We build flight training equipment and want to offer a full flight simulator for two-pilot, twin-engined airliner crews: a closed cab with cockpit and outside view on a hydraulic six-axis motion platform.
Training centres will run it indoors, for many hours a day.

1. Seats for two pilots and three others; 500 kg of people in all.
2. Travel from the middle, one axis at a time, at least: ±0.8 m vertically, ±0.9 m lengthways and sideways, ±20° in roll and pitch, ±25° in yaw. Vertical speed at least 0.5 m/s.
3. Both pilots see distant objects at the same bearing, over at least 160° across and 25° in height.
4. Control forces up to 350 N at the column, 25 N m at the wheel and 700 N at a pedal. A 900 N pull on a wheel does no damage.
5. After a stop or power cut the cab parks level within 30 s, and a way out is open within 60 s. There is a second way out.
6. People board from a gallery 2.33 m above the hall floor, its edge 5.68 m from the machine's centre. The way across carries 2,000 N; handrails take 500 N.
7. The parked cab stays within 7.5 m long, 7 m wide and 6.5 m high. The whole machine, without people and pumps, stays under 18 t.
8. The building supplies oil at 105 bar (600 L/min, plus 67 L stored down to 70 bar) in floor trenches, three-phase 400 V at 32 A, and 0.8 m³/s of cooled air, which may warm by 20 K.
9. Outer panels are flame-retardant.
10. We need twelve a year. This is a premium product: smooth motion and safety come before price. We are steel fabricators and machinists who also form plastic sheet. We lay up no glass fibre, and our largest tap is M36.

# The design

## What the cab asks of its legs

I estimate the machine at 15.2 t, of which about 11.5 t rides on the legs. With 500 kg of people that is 12 t x 9.81 = 118 kN. Six parked legs, 2,436 mm long and rising 1,466 mm, stand 37° above the floor, so each carries 118 / 6 / sin 37° = 33 kN. Tilted poses load them unevenly: about 66.5 kN in the worst one, an estimate still to be tested. Some poses also pull on a leg, so weight alone cannot be trusted to park the cab level.

## Choices that set the layout

| Question | Taken | Alternative at the brief's limits | Why it loses |
|---|---|---|---|
| Motion | six legs in three pairs | three upright legs with guides | gives only vertical, roll and pitch |
| Cylinder | single rod, 1,524 mm stroke | equal-area, rod at both ends | parked leg grows to 3,960 mm and lifts the deck 1.98 m, far above the gallery |
| Bore | 110 mm | 100 mm | 78.5 cm² at 70 bar gives 55 kN, under 66.5 |
| Bore | 110 mm | 120 mm | a full-speed rise takes 103 L; store and pumps give 92 |
| Outside view | collimating mirror | picture on a 3.5 m dome | pilots sit 1.04 m apart and would see a runway some 17° apart |
| Boarding | lifting bridge | fixed landing | must stand clear of 1.1 m of cab travel, which leaves a gap |
| Cladding | formed ABS | bent aluminium | corners and bow curve both ways and would need press tools |

The deck height follows from the parked legs: upper joints 1,736 mm, block 228, node plate 30, beam 300, joist 120 and deck 6 make 2,420 mm, 90 mm above the gallery.

## A leg that pushes 100 kN and stops itself

The 110 mm bore has 95 cm²: 99.8 kN at 105 bar and 66.5 kN at 70 bar, rated at 66 kN. The 80 mm rod leaves 44.8 cm², or 47 kN of pull. At 600 mm/s a leg takes 342 L/min.

Taking the rod alone over the whole 3,960 mm, buckling needs π² x 205,000 x 1.99 million / 3,960² = 257 kN, 2.6 times stall. The rod's threads are M36 x 3, our largest tap. The piston has no rubbing seal; it floats on conical lands, which keeps friction low.

Both ends cushion over 76 mm. If a leg runs away, the rod-side cushion may reach 410 bar (estimate, to be tested). The barrel then sees 41 x (65² + 55²) / (65² - 55²) = 248 MPa of hoop stress, in S355.

Each end has a universal joint with four tapered roller bearings, preloaded by shims. Two joints share a block on eight M24 screws. One dowel locates the block; a second, in a slot, only clocks it.

## Parking without power

A spring-closed valve parts the servo valve from the cylinder. Two normally open valves then feed stored oil to the rod side and drain the cap side at 40 L/min, so every leg comes in at 70 mm/s. That takes 6 x 44.8 cm² x 1.524 m = 41 L.

The bridge has its own power unit and accumulator, and lowers 30 s after a stop. Its ram gives 13.7 kN x 0.42 m = 5.8 kN m against about 3.3 kN m (estimate). A hand pump and a roll-out ladder under the gate back it up. The crew door opens by its lever and has a push-out panel.

## A mirror made of film

The mirror is one polyester film, 0.025 mm thick, drawn by suction to a 2.9 m sphere. At 6 mbar its stress is 600 Pa x 2.9 m / (2 x 0.025 mm) = 35 MPa. A sprung breaker limits suction to 14 mbar, or 81 MPa. Three projectors light a screen above the cockpit, which the pilots see in the mirror.

## Control feel

| Control | Rated | Asked |
|---|---|---|
| Column, wheel level | 4.2 kN x 85 / 997 = 358 N at mid-grip | 350 N |
| Pedal | 4.2 kN x 36 / 180 = 840 N | 700 N |
| Wheel | 30 N m geared motor | 25 N m |

Both columns share a 50 mm shaft. It twists enough for the far wheel to lag by 7 mm with 400 N at its hub.

## Pieces for twelve machines a year

| Family | Material | Process and what it asks |
|---|---|---|
| Floor pads, joint blocks | S355 | cut plate; blocks welded, then bored in line |
| Crosses, joint pins | 42CrMo4 | turned and milled; pins hardened and ground |
| Barrel, rod | S355 tube, hardened shaft | sawn from finished stock |
| Piston, guide | cast iron, bronze | turned; piston lands ground in one setting |
| Platform and cabin frames | S355 hollow sections | sawn and welded; platform drilled afterwards |
| Decks, display ribs and rims | aluminium 5052 | laser-cut flat plates |
| Singly curved panels | ABS V0 | cut flat, bent hot over a form |
| Doubly curved panels | ABS V0 | vacuum-formed; repeated gores share a mould |
| Cockpit shell | aluminium 5052 | flat and bent sheets, welded |
| Crew door | plywood | routed and drilled |
| Rails, bridge | S355 | bent or sawn tube, bent sheet, welded |

I buy the bearings, valves, position sensors, load cells, control loaders, projectors, seats, instruments and 19-inch units.

## Lines to a moving cab

Two hoses loop from each leg to its pad, with a separate drain. Power, data and loader oil leave a box under the walkway, hang in a loop and pass over a saddle on a mast at the gallery. The 280 mm air duct rises through the deck to the supply fan.

## Assembly and service

Pads are anchored first, then bench-built legs are pinned to them. The welded platform is craned on by four lugs and the deck laid. Racks, cabin frame and cockpit follow, then the display as one unit, then hood, walls, rails and skirt, then the bridge and mast, and last the gate. Twelve screws free the hood so that projectors can be craned out. Wall sections unbolt from inside.

## Check against the brief

1. **Seats and payload:** five seats, met; 500 kg to be tested. The worst leg load is just over the 66 kN rating, though well under stall. I keep the bore to stay within the oil supply; motion limits must shut out such poses at any pressure, since it can sink while the cab is in one. That they leave the travel asked for must still be checked.
2. **Travel:** leg lengths allow +0.91/-1.07 m vertically. At 1.1 m lengthways the longest leg is 3,957 of 3,960 mm. The angles fit too; joint clearance at the extremes is to be tested. **Speed:** 600 mm/s gives 0.69 m/s at the top of travel; to be tested with supply down at 70 bar.
3. **View:** width to be tested, height missed. The mirror's edges span over 180° and, at the worst side, 31° in height, but the windshield's opening leaves the pilots about 23° straight ahead, and the far side window less. Both must grow taller, which has to be worked out against the mirror's light. Image quality is to be tested, including how far the rims give under the film's pull.
4. **Control forces:** wheel and pedals met; the column misses at full roll, where the high grip gets 4.2 kN x 85 / 1,071 = 333 N. The crank must grow to 92 mm: 4.2 kN x 92 / 1,071 = 361 N, for a little less travel. That is only 3% over, so it must be measured at both ends of the travel. **900 N pull:** on that grip it gives 900 x 908 / 5,670 = 144 MPa at the column's foot; the whole path is to be tested.
5. **Parking:** 1,524 / 70 = 22 s, but missed, since a full-speed rise just before a stop nearly empties the store, and at 70 bar a leg pulls only 31 kN where some poses may need 37 (estimate). Parking needs a store of its own, shut off from the emptied one and to be tested: 41 L plus what leaks past the pistons, held well above 37 kN / 44.8 cm² = 83 bar, since the draining cap side pushes back. Motion limits must shut out poses that pull harder than it can. **Way out:** about 45 s, to be tested. **Second way:** the ladder, missed, since it starts at the same gate as the bridge; it needs its own gate, by one of the service doors at the cab's rear corners, so that the two ways share no door either.
6. **Boarding:** met, with a 90 mm step up at the gallery and gaps of 50 to 60 mm at the bridge's two ends. A ramp at the gallery and a flap at the cab must cover these trip points. **Bridge load:** to be tested. **Rails:** 500 N on the slimmer gate post gives 475 N m / 3,000 mm³ = 158 MPa; feet and bridge rails to be tested. The top rail stands 990 mm above the deck, too low for such a drop; it, the bridge's rails and the stub rails at the gallery must rise to 1.1 m, which takes the gate post to 530 N m and 177 MPa. As the bridge lifts, its rails swing some 1.1 m back over the gallery, so a sensor must bar the lift while anyone stands there.
7. **Size:** 6.7 x 6.1 x 5.74 m, met. **Mass:** 15.2 t estimated, to be weighed.
8. **Supplies:** a full-speed rise takes 87 L of the 92 L at hand. Whether the last 5 L cover the control loaders, the valves' pilot flow and leakage isn't shown and must be worked out; if not, long rises must be slowed. 15.3 kW on board and 0.75 kW at the bridge fit the 22 kVA of the mains only at a power factor above 0.73. The motion and image cabinets on the hall floor are not part of this design and not counted; they, the power factor and the balance of the phases must be added up before release. Air warms by 15.3 / (0.8 x 1.2) = 16 K, met.
9. **Flame-retardant panels:** missed at the crew door and its push-out panel, which are plywood and must be cut from a flame-retardant grade; the other panels are ABS V0. The fabric bands round the display have no such grade yet and need one too.
10. **Shop limits:** no lay-up and no tap above M36, met. Price is not costed. **Long daily use:** not shown; fatigue of welds and rod threads, wear of the joint bearings and creep of the mirror film must be worked out, and smoothness tested.

Other trade-offs: the platform is one weldment 5.4 m wide, awkward to transport; buyers must be asked whether their halls can take it in, or it needs a bolted joint. The upright bridge clears the moving cab by only about 90 mm (estimate), which taller rails may use up; a limit on rearward poses, still to be worked out, must keep them apart, and stop the legs early enough even if one runs away. Pedals stand on floor-mounted bars where the aircraft's hang. The light partition's screw holes and the pedal loaders' feet may need fitting by hand.

Open points, none yet in the model that follows:
- Holding up its release: parking store, second gate, ramp and flap, rails, sensor for the bridge's lift, motion limits, door plywood and band fabric, windows, column crank, oil and mains budgets, platform transport, working life.

design.py (build123d, millimetres) builds the pieces and their assembly, and ends with product, the parts list, where each made piece names the folder of its shop programs. Its other words: bodies: what moves as one, the first standing still; joins: how the copies of a body hold; joints: a tree, each at 0 in the pose drawn; stops: copies that meet at the end of a range; loops: pins that close a linkage; followers: pushed along until they touch; cables: drawn only; order: each copy with the way it comes from, and how far; show: about six seconds of the product at work; stands: false if it is held, hung or bolted down; mounted: what a wall, door or bench holds; carries: the load of its use; yearly: how many are made in a year; spec: the ratings, loads, sizes and flows of such a product; drives: what moves each axis; tools: tool points with their payload; tolerances: datums, sizes and fits that matter, by piece. Part 1 of 8:

FILE: design.py
"""The nose points to +x."""
import math
from collections import namedtuple
from contextlib import contextmanager

from build123d import *


X, Y, Z = Vector(1, 0, 0), Vector(0, 1, 0), Vector(0, 0, 1)
SIDES = (-1, 1)
ON_FLOOR = (Align.CENTER, Align.CENTER, Align.MIN)
PITCH = {3: 0.5, 4: 0.7, 5: 0.8, 6: 1, 8: 1.25, 10: 1.5, 12: 1.75, 16: 2, 20: 2.5, 24: 3, 30: 3.5}
CLEAR = {3: 3.4, 4: 4.5, 5: 5.5, 6: 6.6, 8: 9, 10: 11, 12: 13.5, 16: 17.5, 24: 25, 30: 33}
CAP_HEAD = {3: (5.5, 2.5), 4: (7, 3), 5: (8.5, 4), 6: (10, 5), 8: (13, 6), 10: (16, 8), 12: (18, 10), 16: (24, 14), 24: (36, 19)}  # ISO 4762: head, key
BUTTON_HEAD = {4: (7.6, 2.5), 5: (9.5, 3), 6: (10.5, 4), 8: (14, 5), 10: (17.5, 6)}  # ISO 7380: head, key
SHOULDER = {12: (10, 16, 18, 9), 20: (16, 22, 30, 14)}  # ISO 7379: thread, its length, head, its height
NUT = {10: (16, 8.4), 16: (24, 14.8), 30: (46, 25.6)}  # ISO 4032: across flats, height
WIDE_WASHER, THRUST_WASHER = (8.4, 24, 2), (12.1, 24, 1.5)  # ISO 7093, ISO 6525
BOND = 0.1  # glue line

# Hexapod
PADS = (0, 120, 240)
FOOT_R, FOOT_Z, HEAD_R, HEAD_Z = 2360, 270, 2000, 1736
PAIR = 150  # each joint from the middle of its block
LEAN = 20  # of the swing axes
STROKE, CUSHION, BORE, ROD_D = 1524, 76, 110, 80

# Floor pad; x points outward
FLOOR_PLATE, FLOOR_T, FLOOR_OPENING = 1150, 12, 400
FLANGE_D, FLANGE_T, ANCHOR_R = 1080, 30, 460
FLANGE_TOP = FLOOR_T + FLANGE_T
ANCHORS, SPARE_HOLES, SPARE_D = range(30, 360, 60), [a + k for a in range(0, 360, 60) for k in (-10, 10)], 60
WINDOWS, WINDOW_R, WINDOW_HALF = (-60, 0, 60), (265, 385), 20
WASHER_D, WASHER_T = 130, 20
SUPPLY_BLOCK, SUPPLY_AT, SUPPLY_PORT, SUPPLY_PORT_Z, SUPPLY_SCREW = (90, 120, 130), (-215, 325), 30, 90, 30
ACCUMULATOR_X, ACCUMULATOR_FACE, ACCUMULATOR_SCREW, MAINS_HOLE, ELBOW = -300, 40, 70, 50, (36, 64)
BOOT_BACK, BOOT_FRONT, BOOT_HALF, BOOT_FLARE, BOOT_T = 104, 270, 228, 4, 2
BOOT_FOLDS, BOOT_FOLD_R, BOOT_FOLD_TIP = ((-165, -115), (-45, -45), (60, 30), (165, 125)), 24, (162, 70)

# Joint block and universal joint
BASE_X, BASE_HALF, BASE_T = (-170, 230), 250, 30
BASE_DROP = FOOT_Z - FLANGE_TOP  # joint centre to the block's bolted face
BASE_BOLT_X, BASE_BOLT_Y, BASE_DOWEL_X = (-140, -70, 0, 70), 226, (-140, 60)
DOWEL_SEAT, DOWEL_SLOT_L = 16.03, 18  # the outer dowel locates the block; the inner one only clocks it, in a slot that points at the outer
WEB_T, WEB_X, WEB_RELIEF, BUTTRESS = 50, (-160, 220), 5, (58, 72, 10)  # foot, height and top of the buttress behind each cheek
CHEEK_T, CHEEK_IN, CHEEK_R, CHEEK_H = 40, 123, 55, 130
PIN_D, PIN_FLANGE, PIN_FLANGE_T, PIN_BODY, PIN_SCREW_R, PIN_SCREWS, SHIM_T = 60, 100, 12, 44, 40, range(45, 360, 90), 1
BEARING = (50, 80, 24)  # tapered roller bearing 33010
CROSS_HALF, CROSS_END_D, CROSS_D, CROSS_FLAT, CROSS_RELIEF = 120, 106, 140, 48, (74, 4)  # the relief leaves a puller 2.5 of the cup's back to grip
FORK_T, FORK_IN, FORK_OUT, FORK_THROAT, FORK_L = 100, 51, 91, 118, 160
FORK_SCREW, PILOT_D, PILOT_H = (36, 33), 64, 4

# Cylinder; lengths run from the centre of the lower joint
END_D, END_FLAT, SPIGOT = 185, 72, 20
BARREL, BARREL_FROM, BARREL_LEAD = ("tube", 130, 10), 330, 1.4
PISTON_L = 90
PISTON_AT = BARREL_FROM + SPIGOT
BARREL_TO = PISTON_AT + PISTON_L + STROKE + SPIGOT
HEAD_L, GLAND_L, GUIDE_D, GUIDE_L, GLAND_SPIGOT = 176, 32, 100, 98, 6
TIE_R, TIES, TIE_L, TIE_IN = 76, range(45, 360, 90), 1910, 26
ROD, ROD_THREAD, CELL_D, CELL_L = ("tube", ROD_D, 28), (36, 3), 125, 60
SPEAR_BORE, SLEEVE_BORE, SENSOR_POCKET, SENSOR_AT, SENSOR_WALL, SENSOR_LEAD = 56, 90, 50, 215, 30, 14
ROD_STUD, ROD_PLUG_L, ROD_PLUG_GROOVE = 45, 45, (20.2, 8, 12)  # for a cord of 3
SEAL_SEAT, PORT_SEAL, GLAND_SEAL = 2.3, (26, 3), (101, 3)  # ISO 3601 face seals, squeezed by 23%: depth of the seat; bore and cord
O_RING_GROOVE, BACK_UP_T = (101.8, 5, 12.5), 1.7  # for an ISO 3601 cord of 5 and its back-up ring: root diameter, from and to along the spigot
# Spear and load cell are drawn into the rod with 900 N m, 125 kN, against 88 kN of pull in the cushion, and then pinned
SPEAR_HEXAGON, CELL_FLATS = (50, 24), 110  # across flats and length
WRENCH_HOLE, WRENCH_HOLE_AT = (12, 15), 11  # two in the rod, for a two-pin clamp wrench; the rod is too long to have flats milled
LOCK_PIN_D, LOCK_PIN_R, LOCK_PIN_IN, CELL_PIN_IN, LOCK_SCREW_AT, LOCK_SPOT = 8, 26, 12, 15.4, 45, (7.2, 4.5)
PORT_D, PORT_THREAD, PORT_FACE, CAP_PORT_AT, HEAD_PORT_AT = 22, (33, 2), (41, 1), 262, 2044  # ISO 9974-1 ports: the stud's soft seal bears on a spot face
CAP_SCREW, HEAD_SCREW = (46, (205, 275)), (32, (2026, 2072))  # y and stations
MANIFOLD, MANIFOLD_FROM, GALLERY_X, BYPASS, BYPASS_D, BYPASS_TO = (80, 120, 380), 175, 100, (124, -25), 18.5, 432
VALVE_AT, VALVE_PORTS, VALVE_PORT_D, VALVE_SCREW, VALVE_PIN_Y = 420, 25.4, 16, (42.85, 36.5), 19.1  # ISO 10372 size 06
CARTRIDGE_Y, ABORT_AT, RELIEF_AT, ROD_RELIEF_AT, RETRACT_AT, END_WAYS = -12, 235, 322, 486, 518, (126, 23)
SHUT_OFF_H, VALVE_BODY = 60, (92, 108, 65)
PORT_BLOCK, PORT_BLOCK_FROM = (60, 100, 100), 1990
FITTING_SEAT = 16  # face of a port to the end of its pipe
FEED_PIPE, DRAIN_PIPE, DRAIN_Y, DRAIN_FROM, DRAIN_PORT = ("tube", 30, 3), ("tube", 22, 2), -120, 540, 14
STAYS, STAY_D, STAY_T = (620, 1200), 192, 20
BOX, BOX_AT, BOX_LID_T, BOX_LEDGE, BOX_FLOOR = (130, 72, 40), 275, 3, 10, 5
BOX_POCKET, BOX_WELL, BOX_SCREW, LID_SCREW, BOX_GLAND = (106, 64, 6), (84, 64, 6), 30, (59, 30), (12, 26)
SERVO_BOARD, SERVO_BOARD_SCREW, BOARD_T, PLUG_X, PLUG_H = (104, 62, 6), (47, 25), 1.6, 37, 7

# Platform frame; a section's first size stands upright
DECK, DECK_T = 2420, 6
MAIN_BEAM, LIGHT_BEAM, JOIST = ("box", 300, 200, 10, 20), ("box", 300, 100, 6, 12), ("box", 120, 80, 10, 15)
JOIST_Z = DECK - DECK_T - JOIST[1] / 2
BEAM_Z = DECK - DECK_T - JOIST[1] - MAIN_BEAM[1] / 2
CROSS_BEAM_X, CROSS_BEAM_L, DIAGONAL_Y = (-2030, 1000), 4600, 160
SIDE_BEAM_X, TAIL_X, TAIL_Y, NOSE_BEAM, WING_BEAM, BEAM_MITRE = (-2590, 1300), -2950, (700, 1900), (700, 3000), (1600, 2420), 30  # nose and wing beam: y, end
NODE, NODE_T = (640, 700), 30
LIFTING_LUG, LIFTING_LUG_T, LIFTING_EYE, HOSE_WAY = (120, 130), 20, 40, 50
JOIST_PITCH, JOIST_HALF = 590, 2705
JOIST_X = [-3000, -2630, -2200, *(-1682 + k * JOIST_PITCH for k in range(9))]
JOIST_ENDS = {-3000: 2400, 1268: 2640, 1858: 2440, 2448: 2060, 3038: 1380}  # the shorter ones
JOIST_HOLES = (220, 520, 820, 1120, 1420, 1720, 2020, 2260, 2560)  # tapped M10, to each side
DECK_SEAMS, DECK_INSET = [JOIST_X[k] + 14 for k in (3, 6, 9)], 30
DECK_SCREWS = {0: (220, 1120, 2020), 1: (220, 1420, 2560), 3: (220, 2560), 4: (220, 2560), 5: (220, 2560), 6: (220, 2560), 7: (1720, 2560),
               8: (1720,), 9: (1120, 2020), 10: (220, 1420), 11: (220, 1120)}  # by joist
DUCT_D, DUCT_AT, BUNDLE_AT, BUNDLE_D = 280, (-1387, 1600), (-2415, 0), 200

# Outline of the skirt, seen from above
TAIL, HALF_WIDTH, TAIL_CHAMFER, NOSE_CENTRE = -3165, 2750, 410, 760

SKIN, SEAM, RIB_T = 8, 6, 20
SKIRT_TOP, SKIRT_DRAFT, SKIRT_DROP, SKIRT_R, SKIRT_SWEEP, SKIRT_FILLET = 2600, 3, 170, 600, 64, 160
SKIRT_GATE, SKIRT_CORNER, SKIRT_BOW, RIM = 370, 460, 690, (40, 20)  # seams from the middle, from the corners and from the nose's centre; rim width and height
PLAQUE_X, PLAQUE_L, PLAQUE_FROM, PLAQUE_SWEEP = -800, 1140, 65, 21
LADDER, LADDER_SCREW, LADDER_FLAP = (330, 400, 130), (14, 222), (-31, -15.5)  # its case, and the angles between which the skirt is open for the flap
OUTRIGGER_W, OUTRIGGER_T, OUTRIGGER_IN, OUTRIGGER_SCREWS, OUTRIGGER_BEND = 60, 8, 118, (62, 102), 24

REAR_WALL, REAR_SEAM, SIDE_SEAM, WALL_END = -2570, 1912, -1732, 114
CORNER_R, CORNER_FLAT = 330, 23
KNEE, WALL_R, WALL_SWEEP, EAVE_R, EAVE_SWEEP, WALL_TOP = 3200, 8000, 14, 50, 46, 5160
KICK_TOP, HATCH_TOP, REAR_ROW, TOP_ROW, SIDE_FOOT, SIDE_ROW = 2530, 2840, 4220, 4640, 2645, 3225
DOORWAY, DOORWAY_TOP, DOOR_SEAM = 330, 4440, 340
SERVICE_DOOR, SERVICE_DOOR_Z, SERVICE_DOOR_R = 660, (2450, 4330), 70
LATCH, SERVICE_LATCH, HATCH_LATCH = (64, 100), (272, 3435), 2730
LAMP, LAMP_Z = (250, 90), 4535
RIB_DEPTH, RIB_SCREW_IN, RIB_SCREWS = 400, 370, range(2590, 5000, 460)
STRINGER_W, REAR_STRINGERS, SIDE_STRINGERS = 100, (KICK_TOP, HATCH_TOP, 3300, 3760, REAR_ROW, TOP_ROW, 5000), (SIDE_FOOT + 15, SIDE_ROW, 3660, 4150, TOP_ROW, 5000)
LEDGE_INSET, LEDGE_SEAM = 280, -1400
HOOD_REAR, HOOD_HALF, HOOD_CHAMFER, HOOD_TOP, HOOD_LEAN, HOOD_FILLET = -1880, 2466, 460, 5735, 22.5, 45
CLEAT_L, CLEAT_SCREWS, CLEAT_IN, CLEAT_REAR_Y, CLEAT_SIDE_X = 1400, (-650, 0, 650), 110, 950, -640
RAFTER, RAFTER_L, RAFTER_X = ("box", 100, 50, 3, 4), 4360, (-1060, -490, 80)

# Cabin frame
POST, ROOF_BEAM, EAVE_BEAM, SILL, EARTH_Y = ("box", 60, 60, 8, 12), ("box", 100, 60, 4, 6), ("box", 100, 60, 8, 12), ("rect", 60, 10), 1570
POST_FOOT, ROOF_TOP = DECK + SILL[2], WALL_TOP - SKIN
POST_TOP, EAVE_Y = ROOF_TOP - ROOF_BEAM[2], HOOD_HALF - CLEAT_IN
REAR_POST_Y = (DOORWAY + RIB_T + 30, REAR_SEAM - RIB_T - 30)
SIDE_POST_X, SIDE_POST_Y, INNER_POST_Y, LOFT_Z, HOOD_BEAM_X = (JOIST_X[3], JOIST_X[6]), HALF_WIDTH - RIB_SCREW_IN, 1280, 4560, -1790
REAR_SILL_SCREWS, SIDE_SILL_SCREWS, BEARER_Y, BEARER_SCREWS, LINING_SCREWS = (520, 1120, 1720), (1420, 1720, 2260), (330, INNER_POST_Y), (-780, 780), range(2600, 4500, 300)

# Display
DISPLAY_X, DISPLAY_BACK, END_PLATE_T = 400, 128, 8
SHELL_R, SHELL_Z, SHELL_SPAN = 3050, 4650, (2700, 4480)
DOME_R, DOME_CENTRE, DOME_FOOT, DOME_SKIN = 1000, (2050, 4740), 4635, 5
GORE, GORE_GAP, GORE_FOOT, GORE_SPAN, ROOF_CORNER = 30, 1, 20, (2725, 4525), 1980
BAND_Z, BAND_R, CLOTH_T, GAITER_W, GAITER_FROM = (4475, 4645), SHELL_R + 0.1, 2, 150, 5280
HOOD_SEAM = 0.18  # the glue line between the hood's halves
GAITER_HALF, GAITER_LAP, LIGHT_SEAL_T, LIGHT_SEAL_W, LIGHT_SEAL_FROM = 2200, 60, 8, 45, 3400  # the foam is squeezed to 6
END_SCREWS = [(2985, 4365), (2915, 4200), (2935, 4015), (2845, 3870), (2840, 3685), (2770, 3550)]
PLINTH_X, PLINTH_R, PLINTH_FOOT, PLINTH_TOP, PLINTH_BEVEL, PLINTH_STEP, PLINTH_GAP, PLINTH_SCREW = 500, 2706, DECK + 7, 3180, 28, 29.3, 10, 9
PLINTH_FOOT_W, PLINTH_ROWS = 240, (40, 215)
PLINTH_COVERS = [(k - 2.5) * PLINTH_STEP for k in range(6)]
DISPLAY_RIBS, DISPLAY_RIB_T, BASE_RING, ROOF_REACH = range(-90, 91, GORE), 10, (2100, 2380), 1100
BASE_RING_SCREWS = [(JOIST_X[7], 2260), (JOIST_X[8], 2020), (JOIST_X[9], 1720), (JOIST_X[10], 820)]
# From the pilots' eyes, 3900 high and 200 ahead of the axis
MIRROR_R, MIRROR_Z, MIRROR_SPAN, MIRROR_HEM, MIRROR_ROOM, MIRROR_RIM_T, MIRROR_CHEEK_T = 2900, 5000, (2930, 4510), 40, 55, 10, 20
MIRROR_T = 1
RIB_CAP_W, RIB_CAP_T, RIB_CAP_BOND, SPAR = 60, 4, 0.2, ("box", 50, 50, 4, 5)
SCREEN_R, SCREEN_T, SCREEN_Z, SCREEN_SPAN, SCREEN_SECTOR, SCREEN_RING, SCREEN_RING_TOP = 1720, 8, 5390, (4315, 5335), 36, 1880, 5285

# Cockpit
FLOOR_Z, COCKPIT_FLOOR_T, COCKPIT_REAR, COCKPIT_HALF, TAPER, FLOOR_EDGE = 2700, 10, 40, 1220, 11, 14
FLOOR_JOISTS, FLOOR_BEAM_Y, FLOOR_BEAM_T, FLOOR_BEAM_L = JOIST_X[6:10], (690, 770, 860), 6, 1850
LONG_BEARERS, SHORT_BEARERS, FLOOR_SCREWS = (2080, (100, 950)), (1640, (1420, 1780)), (-740, -260, 260, 740)  # length and places
SHELL_T, COCKPIT_SILL_T, COCKPIT_SILL_W, COCKPIT_SILL_SCREWS, ARCH_T, ARCH_W = 4, 6, 90, (250, 700, 1150, 1450), 10, 110
SHELL_LEVELS = [(FLOOR_Z + COCKPIT_SILL_T, 0, 1900), (3580, 0, 1900), (4150, 200, 1480), (4440, 560, 1000)]  # height, side drawn in, nose
PARTITION_T, PARTITION_LAP, PARTITION_SCREW_IN, PARTITION_PORT = 2, 50, 30, (4490, 24)  # the port: height and size
PANE_T, PANE_LAP, PANE_R = 6, 32, 70
AFT_PANE, SIDE_PANE = [(-620, 40), (-130, 40), (-130, 560), (-620, 480)], [(-90, 40), (850, 40), (515, 560), (-90, 560)]
WINDSHIELD = [(20, 40), (815, 40), (712, 665), (20, 665)]
PANEL_T, COVER_T, PANEL_BEND, MAIN_PANEL_W, OVERHEAD_W, PEDESTAL_W, PEDESTAL_SCREWS = 4, 3, 9, 1600, 620, 380, (630, 1570)
PILOT_DISPLAYS = (460, 670)  # side by side, where the pilot sees both over his wheel's hub
PILOT_X, PILOT_Y, SEAT_FOOT, SEAT_H, PILOT_SEAT_H, LOOM_HOLE = 720, 520, 150, 450, 400, 90
SEAT_TRAVEL, SEAT_CARRIAGE, SEAT_RAIL_SCREWS, TILLER_AT = (-350, 60), 135, (-450, 170), (150, 680)
FLOOR_HATCH, FLOOR_HATCH_X, FLOOR_HATCH_Y, FLOOR_HATCH_LAP = (280, 190), (1190, 1590), 335, 22
LEAD_HOLE, FLOOR_PORTS, PANEL_PORTS, CONSOLE_PORT = 60, (1100, 1845), [(1845, 200, 3140 + PANEL_T), (1845, 200, 3535)], (100, 120)

# Flight controls
BED_X, BED_HALF, BED_T, BED_SCREW_Y = (640, 1900), 640, 12, 220
SHAFT, HUB_BORE, SHAFT_PIN, BEARING_SCREW = ("round", 30), 30.04, 12, 58.25  # ground shafting, h6
COLUMN_SHAFT, COLUMN_BORE, TRUNNION_SCREW = ("round", 50), 50.04, 78.5  # at the rated 400 N the far wheel lags by 7 mm
GUARD_R, GUARD_TOP, GUARD_SWEEP, COLUMN_SLOT = 165, 163, 51, (212, 56)
COLUMN_AXIS, STAND_Y, STAND_T, COLUMN_CRANK, COLUMN_FOOT, COLUMN_FOOT_Z = (1230, 2560), 425, 20, 85, ("rect", 80, 50), (-100, 45)
COLUMN, WHEEL_Z, COLUMN_HEAD, COLUMN_HEAD_T, MOTOR_SCREW_R, WHEEL_SCREW_R, WHEEL_T = ("tube", 45, 5), 890, 110, 10, 42, 17, 20
HORN_X, HORN_W, HORN_TOP, GRIP_L = 150, 32, 150, 95  # at full roll and pulled back, the low grip stays 189 above the cushion
RUDDER_X, RUDDER_CRANK, RUDDER_CRANK_T, RUDDER_CRANK_TOP, RUDDER_BAR, RUDDER_BAR_L, RUDDER_BAR_Z, PEDAL_Y = 1670, 36, 40, 2527, ("rect", 50, 50), 460, 2775, 180
LOADER_L, LOADER_STROKE, LOADER_EYE, LOADER_PISTON, LOADER_NOSE, LOADER_CELL = 330, 15, 16, (110, 130), 200, (235, 270)
LOADER_SEAT, LOADER_LUG_T, LOADER_POST = 24, 40, ("round", 40)  # each pin's shoulder is sunk in a reamed seat, which takes its bending off the thread

# Cabin equipment
TRACK, TRACK_X, TRACK_Y, TRACK_STATIONS = ("rect", 40, 15), (-1720, -330), (520, 820), (-1420, -520)
STEP_AT, STEP, CRADLE, HAT_T, HAT_BEND = -125, (840, 140, 290), (740, 250, 600), 6, 10  # width, height, length
CONSOLE_W, CONSOLE_BASE_T, LINING_T, LINING_X, LINING_Z = 620, 8, 4, (-1712, 118), (2440, 4555)
RACK, RACK_X, RACK_FRONT_Y, RACK_BASE_T, RACK_SCREWS = (1070, 540, 1500), -605, 1900, 8, (1420, 1720)
RACK_T, RACK_BEND, RACK_ROW, RACK_BAR, RACK_EARTH = 6, 16, 470, ("rect", 60, 6), (0, 515)
BIN_FRAME_W, BIN_SCREW, BIN_Z = 700, (295, 60), (-130, 30, 190)
FAN, FAN_SCREW, FAN_OUTLET_Z, PUMP_X, SUCTION_DRIVE_X, ACCELEROMETER_X, FOOT_SCREW = (400, 950), (170, 225), 700, 2230, 2020, 400, (45, 60)
AIR_Y, RACK_AIR_D, LOFT_AIR, COCKPIT_AIR, COCKPIT_AIR_PORT, GRILLE = 1520, 200, (160, -1480), (100, -1300), (-480, 4280), (320, 10, 15)  # ducts: size and x; grille: slot and number
LOFT_TOP, LOFT_DECK, LOFT_DECK_T, PROJECTOR_SCREW, PROJECTOR_TILT = LOFT_Z + ROOF_BEAM[1], (1830, 3320), 10, (200, 335), 9
PROJECTORS = [(-460, -1080, 56), (-930, 0, 0), (-460, 1080, -56)]  # place and aim; the outer two cross, and meet the screen 60 degrees to each side
SERVICE_PLATE, SERVICE_PLATE_T, SERVICE_BOX, SERVICE_SCREW, SERVICE_EARTH, RISER = (510, 1120), 10, (380, 980, 200), (130, 515), (15, 280), (-2400, 430)
OIL_RISER = (480, 330)

# Bought units that sit in a panel's window: the body, how far the ears stand out from it, the spacing of the screws if a standard gives it, and the lip above and below
Unit = namedtuple("Unit", "width height depth screw knobs ear spacing lip", defaults=[16.8, None, 4])
UNIT_SCREW_OUT, BEZEL = 8, 5
ARINC_BODY, ARINC_EAR, ARINC_SCREWS = 127, 9.5, 136.3  # MS25212 control panels, 146 over the face
RACK_UNIT = Unit(449, 435, 450, 6, None, spacing=(465, 400))  # IEC 60297, 10 U: 482.6 over the ears, screws 9 U apart
SUBRACK = Unit(449, 132.5, 175, 6, None, spacing=(465.1, 57.15), lip=0)  # IEC 60297, 3 U
UNITS = {
    "Flight display": Unit(170, 140, 190, 4, None), "Standby display": Unit(82, 82, 150, 4, None), "Mode panel": Unit(440, 56, 150, 4, (8, 1)),
    "Overhead module": Unit(ARINC_BODY, 560, 70, 4, (3, 8), ARINC_EAR, (ARINC_SCREWS, 524)), "Radio panel": Unit(ARINC_BODY, 190, 120, 4, (2, 3), ARINC_EAR, (ARINC_SCREWS, 0)),
    "Flight computer": Unit(ARINC_BODY, 190, 95, 4, None, ARINC_EAR, (ARINC_SCREWS, 0)), "Throttle unit": Unit(310, 260, 240, 4, None),
    "Gear lever unit": Unit(70, 150, 90, 4, None), "Tiller unit": Unit(100, 100, 70, 4, None),
    "Stop button": Unit(60, 44, 50, 4, None), "Monitor": Unit(400, 290, 90, 4, None), "Speaker": Unit(240, 240, 55, 4, None),
    "Cabin lamp": Unit(600, 70, 50, 4, None), "Smoke detector": Unit(90, 90, 30, 4, (1, 1)), "Card bin": SUBRACK,
    **{name: RACK_UNIT._replace(knobs=knobs) for name, knobs in (("Mains unit", (6, 2)), ("Power supply", (2, 1)), ("Sound amplifier", (4, 1)),
                                                                 ("Loader controller", (5, 1)), ("Projector drive", (3, 2)), ("Symbol generator", (1, 1)))},
}
LEVER_HUB, LEVER_ARM, LEVER_PIVOT, LEVER_SWING, TILLER_SWING = (30, 20), (8, 16), -45, 25, 65
QUADRANT = {"speed brake": -115, "left thrust": -32, "right thrust": 32, "flaps": 115}
CARD, CARD_SLOTS, CARD_RIVET, CARD_LAMP = (160, 100, 2), (-150, -50, 50, 150), (77.14, 24.13), (-75, 34)  # 3U Eurocard, IEC 60297, with a half-size DIN 41612 plug

# Doors
CREW_DOOR_W, CREW_DOOR_T, CREW_DOOR_Z, CREW_HINGE, CREW_OPEN = 630, 25, (2435, 4375), (-2246, -323), 90
KNUCKLE_GAP, BUTT_Z, BUTT_SCREW, HANDLE_AT, LOCK_Z = 7, (2700, 3400, 4100), (18.5, 40), (565, 3500), 3430
ESCAPE_PANEL, ESCAPE_Z = (500, 740, 60), 2900
ESCAPE_PLAY, ESCAPE_LIP = 0.8, (2, 1.1)
SERVICE_PIVOT, SERVICE_ARM_Z, ARM_T, BRACKET_T, BRACKET_SCREW = (-100, 330), (2800, 3750), 10, 10, (22, 45)
LATCH_RIM, BOLT, BOLT_Y, BOLT_REACH, BOLT_THROW, BOLT_BEVEL, BOLT_PLAY = 9, (20, 12), 22, 76, 16, 18, 0.4
LOCK_THREAD, LOCK_L, LOCK_CASE, LOCK_SCREWS, SPINDLE = (22, 1.5), 45, ((-72, 50), (-100, 90), (-24, 0)), ((-52, 35), (-85, 80)), 8  # about the lever
DOOR_BOLT_Y, DOOR_BOLT_Z, DOOR_BOLT_THROW, FINGER, KEEPER_SCREWS = 60, (-19, -7), 14, 26, ((25, 63), (-22, 22))

# Walkway rail
RAIL, RAIL_POST, KNEE_RAIL, RAIL_BEND = ("tube", 40, 3), ("tube", 45, 3), ("tube", 30, 2.5), 100
RAIL_TOP, RAIL_CROTCH, RAIL_KNEE, RAIL_POST_TOP, COPE = 3390, 3215, 2960, 3275, 12
RAIL_POSTS = [(-3100, -400), (-3100, -1350), (-3100, -2315), (-2730, -2685)]
RAIL_WALL, WALL_MITRE, SOCKET, SOCKET_L = -1957, 51, ("tube", 50, 5), 90
WALL_RAILS = ((RAIL, RAIL_TOP), (KNEE_RAIL, RAIL_KNEE))
FOOT_PLATE, FOOT_SCREWS = (170, 60, 20), (82, 118)
GATE_W, GATE_BOTTOM, GATE_OPEN, GATE_KICK, GATE_LUG, GATE_LUG_T, GATE_LUG_Z, GATE_LUG_ANGLE = 520, 2500, 58, 150, 60, 10, (2720, 3130), 140
TONGUE, TONGUE_T, GATE_CATCH = (88, 26), 10, 13

# Drawbridge, hinged on the gallery of the building
GALLERY_Z, BRIDGE_HINGE, BRIDGE_X, BRIDGE_TIP, BRIDGE_HALF, BRIDGE_LIFT = 2330, (-5620, 2385), (-5665, -3310), -3185, 475, 90  # upright, it clears the cab in every pose of the legs
GIRDER_CORNERS, GIRDER_T, BRIDGE_DECK_T = [(-56, 2515), (0, 2515), (0, 2335), (-60, 2190), (-120, 2190)], 3, 5
BRIDGE_TUBE, BRIDGE_TUBES, HINGE_BAR = ("box", 100, 60, 6, 9), (-5200, -4875, -4385, -3895, -3365), ("round", 50)
BRIDGE_RAIL_Y, BRIDGE_RAIL_Z, BRIDGE_KNEE_Z, BRIDGE_RAIL_X, BRIDGE_RAIL_DROP, BRIDGE_COPE = 445, 3365, 2925, (-5330, -3290), 90, 13
BRIDGE_POST, BRIDGE_POSTS, BRIDGE_POST_LEAN, POST_BLOCK = ("round", 35), BRIDGE_TUBES[1::2], 11, ("rect", 40, 80)
GALLERY_POST, GALLERY_POST_TOP, GALLERY_FOOT, GALLERY_FOOT_AT, GALLERY_T = (-5840, 526), 3350, (280, 160), (-5820, 558), 15
GALLERY_EDGE, TIE_Z = GALLERY_FOOT_AT[0] + GALLERY_FOOT[0] / 2, 2120  # the frame hooks over the slab's edge
# The bridge and two people at its tip pull 17 kN on each rear anchor, which holds 70 kN in cracked C25
GALLERY_ANCHORS, ANCHOR_Y, ANCHOR_DEPTH, ANCHOR_L = (-110, 30), 40, 200, 240
GALLERY_TUBE, STUB_RAIL_Z, STUB_RAIL_L = ("box", 60, 60, 4, 6), 3315, 440
RAM_FOOT, RAM_HEAD, CLEVIS, CLEVIS_L, CLEVIS_PIN = (-5515, 1500), (-5200, 2300), ("channel", 70, 80, 12), 100, 55
POWER_UNIT_Z, POWER_PLATE, POWER_PLATE_T, POWER_UNIT_SCREW = 1700, (340, 420), 10, (115, 180)
POST_STRAP, POST_STRAP_L = ("rect", 40, 10), 540
TIE_TUBE = ("box", 100, 100, 6, 9)
# The mast is anchored to the face of the gallery's edge beam, so far along it that saddle and bundle clear the cab by 170 mm in every pose of the legs
MAST, MAST_Y, MAST_TOP = ("box", 150, 100, 6, 9), 2200, 3815
MAST_FOOT, MAST_FOOT_T, MAST_ANCHOR_Y, MAST_ANCHOR_DROPS = (340, 300), 15, 130, (100, 240)  # the bundle pulls 5 kN on each upper anchor
SADDLE_AT, SADDLE_R, SADDLE_W, SADDLE_WRAP, SADDLE_CHEEK_T = (-5460, 3090), 230, 240, 210, 6


# ---------------------------------------------------------------- features that many pieces share
# One face of a bent sheet, or the middle of a bent tube: straight lengths and (radius, degrees to the left). The wall lies to the left, or to the right if negative.
Run = namedtuple("Run", "start heading legs wall", defaults=[0])
Hole = namedtuple("Hole", "at way d depth pitch kind")
HOLES, CUTS = [], []  # the hole table and the cut list of the pieces as they are built


def sin(degrees):
    return math.sin(math.radians(degrees))


def cos(degrees):
    return math.cos(math.radians(degrees))


def tan(degrees):
    return math.tan(math.radians(degrees))


def asin(value):
    return math.degrees(math.asin(value))


def polar(radius, angle, z=0):
    return Vector(radius * cos(angle), radius * sin(angle), z)


def around(radius, angles, z=0):
    return [polar(radius, a, z) for a in angles]


def both(*values):
    return [s * v for v in values for s in SIDES]


def grid(xs, ys, zs=0):
    xs, ys, zs = (v if hasattr(v, "__iter__") else [v] for v in (xs, ys, zs))
    return [Vector(x, y, z) for x in xs for y in ys for z in zs]


def frame(origin, x, z):
    return Plane(origin, x_dir=x, z_dir=z).location


def turn(angle):
    return Rot(0, 0, angle)


def holes(points, way, d, depth, pitch=0, kind="drilled"):
    HOLES.extend(Hole(Vector(p), way, d, depth, pitch, kind) for p in points)
    add([Solid.make_cylinder(d / 2, depth, Plane(p, z_dir=way)) for p in points], mode=Mode.SUBTRACT)


def tapped(points, way, d, depth, pitch=0):
    holes(points, way, d, depth, pitch or PITCH[d], "tapped")


def oil_ports(points, way):
    holes(points, way, *PORT_FACE, kind="faced")
    tapped(points, way, PORT_THREAD[0], 24, PORT_THREAD[1])


def boss(points, way, d, length, mode=Mode.ADD):
    add([Solid.make_cylinder(d / 2, length, Plane(p, z_dir=way)) for p in points], mode=mode)


def hexagon(z, flats, height, mode=Mode.ADD):
    extrude(outline(around(flats / 2 / cos(30), range(0, 360, 60)), z), height, dir=Z, mode=mode)


def block(xs, ys, zs, mode=Mode.ADD, r=0):
    box = Solid.make_box(xs[1] - xs[0], ys[1] - ys[0], zs[1] - zs[0], Plane((xs[0], ys[0], zs[0])))
    add(box.chamfer(r, None, box.edges()) if r else box, mode=mode)


def outline(corners, z=0):
    """A flat face through corners (x, y) or (x, y, radius)."""
    corners = [tuple(c) for c in corners]
    face = Face(Wire.make_polygon([c[:2] for c in corners]))
    for x, y, radius in (c for c in corners if len(c) > 2 and c[2]):
        face = face.fillet_2d(radius, [face.vertices().sort_by_distance((x, y, 0))[0]])
    return Pos(0, 0, z) * face


def oblong(length, width, r=0, x=0, y=0):
    return outline([(x + i * length / 2, y + j * width / 2, r) for i, j in ((-1, -1), (1, -1), (1, 1), (-1, 1))])


def plate(face, thickness, mode=Mode.ADD):
    """Plates lie about their middle plane, so that one turned over serves the other side."""
    extrude(Pos(0, 0, -thickness / 2) * face, thickness, dir=Z, mode=mode)


def prism(face, width, mode=Mode.ADD, y=0):
    """A side view (x, z), drawn out along y."""
    extrude(Pos(0, y - width / 2, 0) * (Plane.XZ * face), width, dir=Y, mode=mode)


def turned(profile, mode=Mode.ADD):
    """A half section (radius, z), turned about z."""
    revolve(Plane.XZ * outline(profile), Axis.Z, mode=mode)


def ring(bore, outside, z0, z1, mode=Mode.ADD):
    turned([(bore / 2, z0), (outside / 2, z0), (outside / 2, z1), (bore / 2, z1)], mode)


def stations(run, off=0):
    """Start, middle and end of each leg of a run, off to its left."""
    at, heading = Vector(run.start), run.heading
    for leg in run.legs:
        if isinstance(leg, tuple):
            radius = math.copysign(leg[0], leg[1])
            centre = at + polar(radius, heading + 90)
            yield leg, [centre + polar(off - radius, heading + 90 + leg[1] * f) for f in (0, 0.5, 1)]
            heading += leg[1]
            at = centre - polar(radius, heading + 90)
        else:
            yield leg, [at + polar(leg * f, heading) + polar(off, heading + 90) for f in (0, 0.5, 1)]
            at += polar(leg, heading)


def lines(run, off=0):
    return [Edge.make_three_point_arc(*p) if isinstance(leg, tuple) else Edge.make_line(p[0], p[2]) for leg, p in stations(run, off)]


def closed(edges, *corners):
    """The face that edges enclose with straight lines through corners back to their start."""
    points = [edges[-1] @ 1, *map(Vector, corners), edges[0] @ 0]
    return Face(Wire([*edges, *(Edge.make_line(a, b) for a, b in zip(points, points[1:]))]))


def behind(run, off, x):
    """All that lies between a run and the upright at x."""
    edges = lines(run, off)
    return closed(edges, (x, (edges[-1] @ 1).Y), (x, (edges[0] @ 0).Y))


def strip(run):
    near, far = lines(run), lines(run, run.wall)
    return Face(Wire([*near, Edge.make_line(near[-1] @ 1, far[-1] @ 1), *far[::-1], Edge.make_line(far[0] @ 0, near[0] @ 0)]))


def bent(corners, radius, wall=0):
    """The run through corners, each rounded."""
    spans = [Vector(b) - Vector(a) for a, b in zip(corners, corners[1:])]
    headings = [math.degrees(math.atan2(s.Y, s.X)) for s in spans]
    bends = [0, *((b - a + 180) % 360 - 180 for a, b in zip(headings, headings[1:])), 0]
    legs = [leg for s, a, b in zip(spans, bends, bends[1:]) for leg in (s.length - radius * (tan(abs(a) / 2) + tan(abs(b) / 2)), (radius, b))]
    return Run(corners[0], headings[0], legs[:-1], wall)


def flange_plane(run, leg):
    """The middle of a straight leg of a bent sheet: x along the run, z out of the sheet."""
    a, middle, b = (Vector(p.X, 0, p.Y) for p in list(stations(run))[leg][1])
    return frame(middle, b - a, (b - a).cross(Y) * -run.wall)


def on(place, points):
    return [(place * Pos(p)).position for p in points]


def along(place, way):
    return (place * Pos(way)).position - place.position


def bent_tube(run, d, wall):
    """A tube bent in the xz plane."""
    path = Plane.XZ * Wire(lines(run))
    mouth = Plane(path @ 0, x_dir=Y, z_dir=path % 0)
    sweep(Face(Wire.make_circle(d / 2, mouth), [Wire.make_circle(d / 2 - wall, mouth)]), path)


def stock(section, length, mitres=(0, 0)):
    """A sawn length along z, its middle at the origin; the mitres lean across x."""
    CUTS.append((section, length, mitres))
    kind, *s = section
    face = {
        "round": lambda d: Face(Wire.make_circle(d / 2)),
        "tube": lambda d, t: Face(Wire.make_circle(d / 2), [Wire.make_circle(d / 2 - t)]),
        "rect": oblong,
        "box": lambda w, h, t, r: Face(oblong(w, h, r).outer_wire(), [oblong(w - 2 * t, h - 2 * t, r - t).outer_wire()]),
        "channel": lambda w, h, t: outline([(-w / 2, 0), (w / 2, 0), (w / 2, h), (w / 2 - t, h), (w / 2 - t, t), (t - w / 2, t), (t - w / 2, h), (-w / 2, h)]),
    }[kind](*s)
    plate(face, length + 2 * s[0] * any(mitres))
    if any(mitres):
        for end, mitre in zip(SIDES, mitres):
            split(bisect_by=Plane(Z * end * length / 2, z_dir=(end * sin(mitre), 0, -end * cos(mitre))))


# ---------------------------------------------------------------- standard parts
def make_screw(d, length):
    head, key = CAP_HEAD[d]
    with BuildPart() as part:
        turned([(0, -length), (0.42 * d, -length), (d / 2, 0.08 * d - length), (d / 2, 0), (head / 2, 0), (head / 2, 0.9 * d), (head / 2 - 0.1 * d, d), (0, d)])
        hexagon(0.45 * d, key, d, Mode.SUBTRACT)
    return part.part


def make_button_screw(d, length):
    head, key = BUTTON_HEAD[d]
    with BuildPart() as part:
        turned([(0, -length), (d / 2, -length), (d / 2, 0), (head / 2, 0), (head / 2, 0.15 * d), (0.38 * d, 0.55 * d), (0, 0.55 * d)])
        hexagon(0.2 * d, key, d, Mode.SUBTRACT)
    return part.part


def make_shoulder_screw(d, length):
    thread, threaded, head, high = SHOULDER[d]
    with BuildPart() as part:
        boss([Z * high], -Z, head, high)
        turned([(0, 0), (d / 2 - 0.02, 0), (d / 2 - 0.02, 0.8 - length), (d / 2 - 0.2, 0.65 - length), (d / 2 - 0.2, -length), (0, -length)])
        boss([Z * -length], -Z, thread, threaded)
        hexagon(high / 2, d / 2, high, Mode.SUBTRACT)
    return part.part


def make_tapping_screw(d, length):
    with BuildPart() as part:
        turned([(0, -length), (0.1 * d, -length), (d / 2, 0.8 * d - length), (d / 2, 0), (0.95 * d, 0), (0.95 * d, 0.48 * d), (0.62 * d, 0.83 * d), (0, 0.83 * d)])
        for xs, ys in ((both(0.45 * d), both(0.1 * d)), (both(0.1 * d), both(0.45 * d))):
            block(xs, ys, (0.4 * d, d), Mode.SUBTRACT)
    return part.part


def make_wood_screw(d, length):
    with BuildPart() as part:
        turned([(0, -length), (0.15, -length), (d / 2, 1.2 * d - length), (d / 2, -d / 2), (d, 0), (0, 0)])
        for xs, ys in ((both(0.45 * d), both(0.1 * d)), (both(0.1 * d), both(0.45 * d))):
            block(xs, ys, (-0.4 * d, 0), Mode.SUBTRACT)
    return part.part


def make_set_screw(d, length):
    with BuildPart() as part:
        boss([Z * 0], -Z, d, length)
        hexagon(-0.6 * d, d / 2, d, Mode.SUBTRACT)
    return part.part


def make_nut(d):
    with BuildPart() as part:
        hexagon(0, *NUT[d])
        boss([Z * 0], Z, d, d, Mode.SUBTRACT)
    return part.part


def make_wide_washer():
    with BuildPart() as part:
        ring(*WIDE_WASHER[:2], 0, WIDE_WASHER[2])
    return part.part


def make_thrust_washer():
    with BuildPart() as part:
        ring(*THRUST_WASHER[:2], 0, THRUST_WASHER[2])
    return part.part


def make_lock_nut(d):
    with BuildPart() as part:
        hexagon(0, NUT[d][0], d / 2)
        boss([Z * 0], Z, d, d, Mode.SUBTRACT)
    return part.part


def make_spring_pin(d, length):
    """As it sits in its hole; free, it is 0.5 larger."""
    with BuildPart() as part:
        turned([(0.3 * d, 0), (d / 2 - 0.5, 0), (d / 2 + 0.02, 2), (d / 2 + 0.02, length - 2), (d / 2 - 0.5, length), (0.3 * d, length)])
        block((0, d), both(0.4), (0, length), Mode.SUBTRACT)
    return part.part


def make_earth_lug():
    """Its wire leaves along x."""
    with BuildPart() as part:
        boss([Z * 0], Z, 13, 2)
        block((0, 16), both(4), (0, 2))
        block((12, 26), both(4), (0, 8), r=1.5)
        holes([Z * 0], Z, CLEAR[6], 2)
    return part.part


def make_dowel(d, length):
    with BuildPart() as part:
        Cylinder(d / 2, length, align=ON_FLOOR)
        chamfer(part.edges().filter_by(GeomType.CIRCLE), 0.1 * d)
    return part.part


def make_grommet(hole, sheet):
    """Its groove takes the sheet from z = 0 downward."""
    r = hole / 2
    with BuildPart() as part:
        turned([(r - 2, -sheet - 2), (r - 0.5, -sheet - 2), (r + 0.6, -sheet - 0.1), (r - 0.1, -sheet - 0.1), (r - 0.1, 0), (r + 3, 0), (r + 2, 2), (r - 1, 2), (r - 2, 1)])
    return part.part


def make_tube_plug(d, wall):
    bore = d / 2 - wall
    with BuildPart() as part:
        turned([(0, -14), (bore - 1, -14), (bore + 0.04, -12), (bore + 0.04, 0), (d / 2 - 0.5, 0), (d / 2 - 3, 3), (0, 3)])
    return part.part


def make_cable_gland():
    with BuildPart() as part:
        turned([(3.3, -8), (6, -8), (6, 5.5), (8.4, 5.5), (8.4, 16), (6, 22), (3.3, 22)])
        hexagon(0, 15, 3.5)
        boss([Z * 0], Z, 6.6, 4, Mode.SUBTRACT)
    return part.part


# ---------------------------------------------------------------- floor pads
def foot_block(pad):
    return turn(pad) * Pos(FOOT_R, 0, FOOT_Z)


def head_block(angle):
    return turn(angle) * Pos(HEAD_R, 0, HEAD_Z) * Rot(180, 0, 0)


LEANING = Rot(0, -LEAN, 0)
LEG_L = ((foot_block(0) * Pos(0, PAIR, 0)).position - (head_block(60) * Pos(0, PAIR, 0)).position).length
ROD_L = LEG_L - FORK_L - CELL_L - PISTON_AT - PISTON_L
FEED_L = PORT_BLOCK_FROM - MANIFOLD_FROM - MANIFOLD[2] - 2 * FITTING_SEAT
DRAIN_L = BARREL_TO + HEAD_L + DRAIN_PORT - FITTING_SEAT - DRAIN_FROM


def oil_mains(z):
    """Where the building's mains come up through a pad; they are coupled to elbows above the flange."""
    return grid(SUPPLY_AT[0] + SUPPLY_BLOCK[0] / 2 + ELBOW[0], both(SUPPLY_AT[1] - SUPPLY_PORT, SUPPLY_AT[1] + SUPPLY_PORT), z) + grid(ACCUMULATOR_X + ACCUMULATOR_FACE + ELBOW[0], 0, z)


def make_floor_plate():
    with BuildPart() as part:
        plate(oblong(FLOOR_PLATE, FLOOR_PLATE, 10), FLOOR_T)
        holes(around(ANCHOR_R, ANCHORS, FLOOR_T / 2), -Z, CLEAR[30], FLOOR_T)
        holes([Z * FLOOR_T / 2], -Z, FLOOR_OPENING, FLOOR_T)  # for grout
        holes(oil_mains(FLOOR_T / 2) + around(ANCHOR_R, both(170), FLOOR_T / 2), -Z, MAINS_HOLE, FLOOR_T)
    return part.part

def make_floor_flange():
    top = FLANGE_T / 2
    with BuildPart() as part:
        with BuildSketch():
            Circle(FLANGE_D / 2)
            with BuildSketch(mode=Mode.PRIVATE) as window:
                Circle(WINDOW_R[1])
                Circle(WINDOW_R[0], mode=Mode.SUBTRACT)
                Polygon((0, 0), polar(FLANGE_D, -WINDOW_HALF), polar(FLANGE_D, WINDOW_HALF), align=None, mode=Mode.INTERSECT)
                fillet(window.vertices(), 25)
            for angle in WINDOWS:
                add(window.sketch, rotation=angle, mode=Mode.SUBTRACT)
        extrude(amount=top, both=True)
        holes(around(ANCHOR_R, ANCHORS, top), -Z, CLEAR[30], FLANGE_T)
        holes(around(ANCHOR_R, SPARE_HOLES, top), -Z, SPARE_D, FLANGE_T)
        holes(oil_mains(top), -Z, MAINS_HOLE, FLANGE_T)
        tapped(grid(BASE_BOLT_X, both(BASE_BOLT_Y), top), -Z, 24, FLANGE_T)
        holes(grid(BASE_DOWEL_X, 0, top), -Z, 16, FLANGE_T, kind="reamed")
        tapped(grid([SUPPLY_AT[0] + x for x in both(SUPPLY_SCREW)], both(SUPPLY_AT[1]), top) + grid(ACCUMULATOR_X, both(ACCUMULATOR_SCREW), top), -Z, 10, FLANGE_T)
    return part.part


def make_anchor_stud():
    with BuildPart() as part:
        Cylinder(15, FLANGE_TOP + WASHER_T + 34, align=ON_FLOOR)  # without the 270 mm that are bonded into the floor
    return part.part


def make_anchor_washer():
    with BuildPart() as part:
        Cylinder(WASHER_D / 2, WASHER_T)
        holes([Z * WASHER_T / 2], -Z, CLEAR[30], WASHER_T)
    return part.part


def make_supply_block():
    depth, width, height = SUPPLY_BLOCK
    with BuildPart() as part:
        Box(depth, width, height, align=ON_FLOOR)
        holes(grid(-depth / 2, both(SUPPLY_PORT), SUPPLY_PORT_Z), X, PORT_D, depth)
        for side in SIDES:
            oil_ports(grid(side * depth / 2, both(SUPPLY_PORT), SUPPLY_PORT_Z), X * -side)
        holes(grid(both(SUPPLY_SCREW), 0, height), -Z, 12, height)
    return part.part


def make_accumulator():
    """A diaphragm accumulator on its safety block"""
    with BuildPart() as part:
        block(both(ACCUMULATOR_FACE), both(90), (0, 20))
        block(both(ACCUMULATOR_FACE), both(45), (20, 160))
        boss([(-ACCUMULATOR_FACE, 0, 110)], -X, 60, 30)
        revolve(Pos(0, 0, 110) * outline([(-70, 0), (-70, 40), (-120, 90), (-270, 90), (-320, 40), (-320, 14), (-350, 14), (-350, 0)]), Axis((0, 0, 110), X))
        holes(grid(0, both(ACCUMULATOR_SCREW)), Z, CLEAR[10], 20)
        oil_ports([(ACCUMULATOR_FACE, 0, SUPPLY_PORT_Z)], -X)
    return part.part


def boot_form(off):
    """The shape that the boot is stretched over, grown by off; about the block's joint centres."""
    crown = [on(LEANING, [(u, 0, CHEEK_R + BOND + off)])[0] for u in (0, CHEEK_IN + CHEEK_T + 48 + off)]
    with BuildPart() as part:
        prism(outline([(crown[0].X, -FOOT_Z), (BOOT_FRONT + 10 + off, -FOOT_Z), (crown[1].X, crown[1].Z), (crown[0].X, crown[0].Z)]), 4 * BOOT_HALF)
        flare = [(s * (BOOT_HALF + off / cos(BOOT_FLARE) - z * tan(BOOT_FLARE)), z) for s in SIDES for z in both(FOOT_Z)[::s]]
        extrude(Plane.YZ * outline(flare), 2 * BOOT_FRONT, both=True, mode=Mode.INTERSECT)
        fillet([e for e in part.edges() if e.center().Z > 1 - FOOT_Z and e.center().X > 0], 30 + off)
        for low, high in BOOT_FOLDS:
            foot, tip = Vector(BOOT_FRONT + 6, low, -FOOT_Z), Vector(BOOT_FOLD_TIP[0], high, BOOT_FOLD_TIP[1])
            boss([foot], tip - foot, 2 * (BOOT_FOLD_R + off), (tip - foot).length)
    return part.part


def make_boot():
    with BuildPart() as part:
        add(boot_form(BOOT_T))
        add(boot_form(0), mode=Mode.SUBTRACT)
        block((BOOT_BACK, 2 * BOOT_FRONT), both(2 * BOOT_HALF), (-BASE_DROP, FOOT_Z), Mode.INTERSECT)
    return part.part


# ---------------------------------------------------------------- joint blocks and universal joints
def make_block_base():
    back, front = BASE_X
    with BuildPart() as part:
        plate(outline([(x, s * y, 10) for s in SIDES for x, y in [(back, BASE_HALF), (100, BASE_HALF), (100, BASE_HALF - 40), (front, BASE_HALF - 50)][::-s]]), BASE_T)
        holes(grid(BASE_BOLT_X, both(BASE_BOLT_Y), BASE_T / 2), -Z, CLEAR[24], BASE_T)
        holes(grid(BASE_DOWEL_X[1], 0, BASE_T / 2), -Z, DOWEL_SEAT, BASE_T, kind="reamed")
        with BuildSketch(), Locations((BASE_DOWEL_X[0], 0)):
            SlotOverall(DOWEL_SLOT_L, DOWEL_SEAT)
        extrude(amount=BASE_T / 2, both=True, mode=Mode.SUBTRACT)
    return part.part


def make_block_web():
    """A wedge under each joint; the cheeks stand on its slope, against two buttresses that take the leg's thrust along the swing axis."""
    bottom, (foot, height, top) = BASE_T - BASE_DROP, BUTTRESS
    relief = [(CHEEK_IN + 2 * WEB_RELIEF, -CHEEK_H), (CHEEK_IN + WEB_RELIEF, -CHEEK_H - WEB_RELIEF), (CHEEK_IN, -CHEEK_H - WEB_RELIEF)]
    buttress = [*relief, (CHEEK_IN, height - CHEEK_H), (CHEEK_IN - top, height - CHEEK_H), (CHEEK_IN - foot, -CHEEK_H)]
    saddle = [(p.X, p.Z) for p in on(LEANING, [(side * u, 0, w) for side in (1, -1) for u, w in buttress[::side]])]
    front, back = ((x, x * tan(LEAN) - CHEEK_H / cos(LEAN)) for x in (WEB_X[1], -125))
    with BuildPart() as part:
        plate(outline([(WEB_X[0], bottom), (WEB_X[1], bottom), front, *saddle, back, (WEB_X[0], bottom + 14)]), WEB_T)
    return part.part


def cheek_screws():
    return [p + X * x for x in both(PAIR) for p in around(PIN_SCREW_R, PIN_SCREWS, CHEEK_T / 2)]


def make_block_cheek():
    half = PAIR + CHEEK_R
    with BuildPart() as part:
        plate(outline([(-half, -CHEEK_H), (half, -CHEEK_H), (half, CHEEK_R, CHEEK_R), (-half, CHEEK_R, CHEEK_R)]), CHEEK_T)
        holes(grid(both(PAIR), 0, CHEEK_T / 2), -Z, PIN_D, CHEEK_T, kind="bored")
        chamfer(part.faces().sort_by(Axis.Z)[-1].inner_wires().edges(), 0.8)
        holes(cheek_screws(), -Z, 6.8, CHEEK_T)
        tapped(cheek_screws(), -Z, 8, 18)
    return part.part


# The cone is the ring that the shims set: the pin slides into it by hand, with anti-fretting paste, and its shoulder clamps it
JOURNAL_R, JOURNAL_BAND, SEAT_D = BEARING[0] / 2 - 0.015, (-0.011, 0.005), BEARING[1] - 0.03  # ISO 286: f6 in the cone, P7 round the cup
PIN_PROFILE = [(JOURNAL_R - 1, -PIN_BODY - 23), (JOURNAL_R, -PIN_BODY - 21), (JOURNAL_R, -PIN_BODY), (PIN_D / 2 - 1, -PIN_BODY), (PIN_D / 2 - 0.02, 1 - PIN_BODY),
               (PIN_D / 2 - 0.02, 0), (PIN_FLANGE / 2, 0), (PIN_FLANGE / 2, PIN_FLANGE_T - 1), (PIN_FLANGE / 2 - 1, PIN_FLANGE_T)]


def make_joint_pin():
    with BuildPart() as part:
        turned([(0, PIN_PROFILE[0][1]), *PIN_PROFILE, (0, PIN_FLANGE_T)])
        holes(around(PIN_SCREW_R, PIN_SCREWS, PIN_FLANGE_T), -Z, CLEAR[8], PIN_FLANGE_T)
        tapped([Z * PIN_FLANGE_T], -Z, 16, 32)  # for the puller
    return part.part


def make_pin_shim():
    """One half; a pair is picked from 0.3 to 2 mm to preload the bearings, and slides in under the pin's flange."""
    with BuildPart() as part:
        ring(PIN_D + 1, PIN_FLANGE, *both(SHIM_T / 2))
        block(both(PIN_FLANGE), (0.5, PIN_FLANGE), both(SHIM_T), Mode.INTERSECT)
        holes(around(PIN_SCREW_R, PIN_SCREWS[:2], SHIM_T / 2), -Z, CLEAR[8], SHIM_T)
    return part.part


CROSS_PROFILE = [(CROSS_END_D / 2 - 2, CROSS_HALF), (CROSS_END_D / 2, CROSS_HALF - 2), (CROSS_END_D / 2, 67), (CROSS_D / 2, 50)]
SEAT_PROFILE = [(SEAT_D / 2 + 1, 0), (SEAT_D / 2, -1), (SEAT_D / 2, -BEARING[2]), (CROSS_RELIEF[0] / 2, -BEARING[2]), (CROSS_RELIEF[0] / 2, -BEARING[2] - CROSS_RELIEF[1])]


def make_cross():
    """It swings about z, and the fork tilts about y."""
    floor = SEAT_PROFILE[-1][1]
    with BuildPart() as seat:
        turned([(0, 0), *SEAT_PROFILE, (0, floor)])
    with BuildPart() as part:
        turned([(0, CROSS_HALF), *CROSS_PROFILE, *((r, -z) for r, z in CROSS_PROFILE[::-1]), (0, -CROSS_HALF)])
        for side in SIDES:
            block(both(CROSS_D), sorted((side * CROSS_FLAT, side * CROSS_D)), both(CROSS_HALF), Mode.SUBTRACT)
            add(frame(Y * side * CROSS_FLAT, X, Y * side) * seat.part, mode=Mode.SUBTRACT)
            add(frame(Z * side * CROSS_HALF, X, Z * side) * seat.part, mode=Mode.SUBTRACT)
            holes([Z * side * (CROSS_HALF + floor)], Z * -side, 10, CROSS_HALF + floor)  # grease ways
        holes([Y * (CROSS_FLAT + floor)], -Y, 6, 2 * (CROSS_FLAT + floor))
        holes([X * CROSS_D / 2], -X, 7, CROSS_D / 2)
        tapped([X * CROSS_D / 2], -X, 10, 12, 1)
    return part.part


def make_bearing_cup():
    with BuildPart() as part:
        turned([(34.5, 0), (BEARING[1] / 2 - 1, 0), (BEARING[1] / 2, 1), (BEARING[1] / 2, 19), (38, 19)])
    return part.part


def make_bearing_cone():
    """The inner ring, drawn in one with its rollers and the sheet sealing ring"""
    with BuildPart() as part:
        turned([(BEARING[0] / 2, 0), (34.47, 0), (37.97, 19), (32, 19), (32, BEARING[2]), (BEARING[0] / 2 + 1, BEARING[2]), (BEARING[0] / 2, BEARING[2] - 1)])
    return part.part


def make_grease_nipple():
    with BuildPart() as part:
        boss([Z * 0], -Z, 10, 6)
        hexagon(0, 11, 4)
        boss([Z * 4], Z, 6.5, 8)
    return part.part


def fork_screws(z):
    return grid(both(FORK_SCREW[0]), both(FORK_SCREW[1]), z)


def fork_outline(stock=0):
    """The U of the fork, across (y) and along (z) the leg."""
    tip = -FORK_T / 2 - stock
    return outline([(s * y, z, r) for s in SIDES for y, z, r in [(FORK_IN, FORK_THROAT, 6), (FORK_IN, tip, 0), (FORK_OUT + stock, tip, 0), (FORK_OUT + stock, FORK_L + stock, 0)][::s]])


def make_fork():
    with BuildPart() as part:
        extrude(Plane.YZ * fork_outline(), FORK_T / 2, both=True)
        prism(closed([Edge.make_three_point_arc((-FORK_T / 2, 0), (0, -FORK_T / 2), (FORK_T / 2, 0))], (FORK_T / 2, FORK_L), (-FORK_T / 2, FORK_L)), 2 * FORK_OUT, Mode.INTERSECT)
        holes([Y * FORK_OUT], -Y, PIN_D, 2 * FORK_OUT, kind="bored")
        chamfer([e for face in part.faces().filter_by(Axis.Y) if abs(face.center().Y) > FORK_IN + 1 for e in face.inner_wires().edges()], 0.8)
        holes([Z * FORK_L], -Z, PILOT_D, PILOT_H + 1, kind="bored")
        holes(fork_screws(FORK_L), -Z, CLEAR[12], FORK_L - FORK_THROAT)
        for side in SIDES:
            tapped([(p.X, side * FORK_OUT, p.Y) for p in around(PIN_SCREW_R, PIN_SCREWS)], Y * -side, 8, 18)
    return part.part


# ---------------------------------------------------------------- cylinders; z runs along the leg, and the valves face +x
SPIGOT_R, END_R, CAP_L = BORE / 2 - 0.04, END_D / 2, BARREL_FROM - FORK_L
CAP_FOOT = [(PILOT_D / 2 - 0.8, -PILOT_H), (PILOT_D / 2 - 0.03, 0.8 - PILOT_H), (PILOT_D / 2 - 0.03, 0), (END_R - 2, 0), (END_R, 2)]
SPIGOT_PROFILE = [(SPIGOT_R - 1, SPIGOT), (SPIGOT_R, SPIGOT - 3), (SPIGOT_R, 0), (END_R - 2, 0), (END_R, -2)]
SPEAR_POCKET = [(SPEAR_BORE / 2 + 1, CAP_L + SPIGOT), (SPEAR_BORE / 2, CAP_L + SPIGOT - 1), (SPEAR_BORE / 2, SENSOR_AT + SENSOR_WALL - FORK_L)]
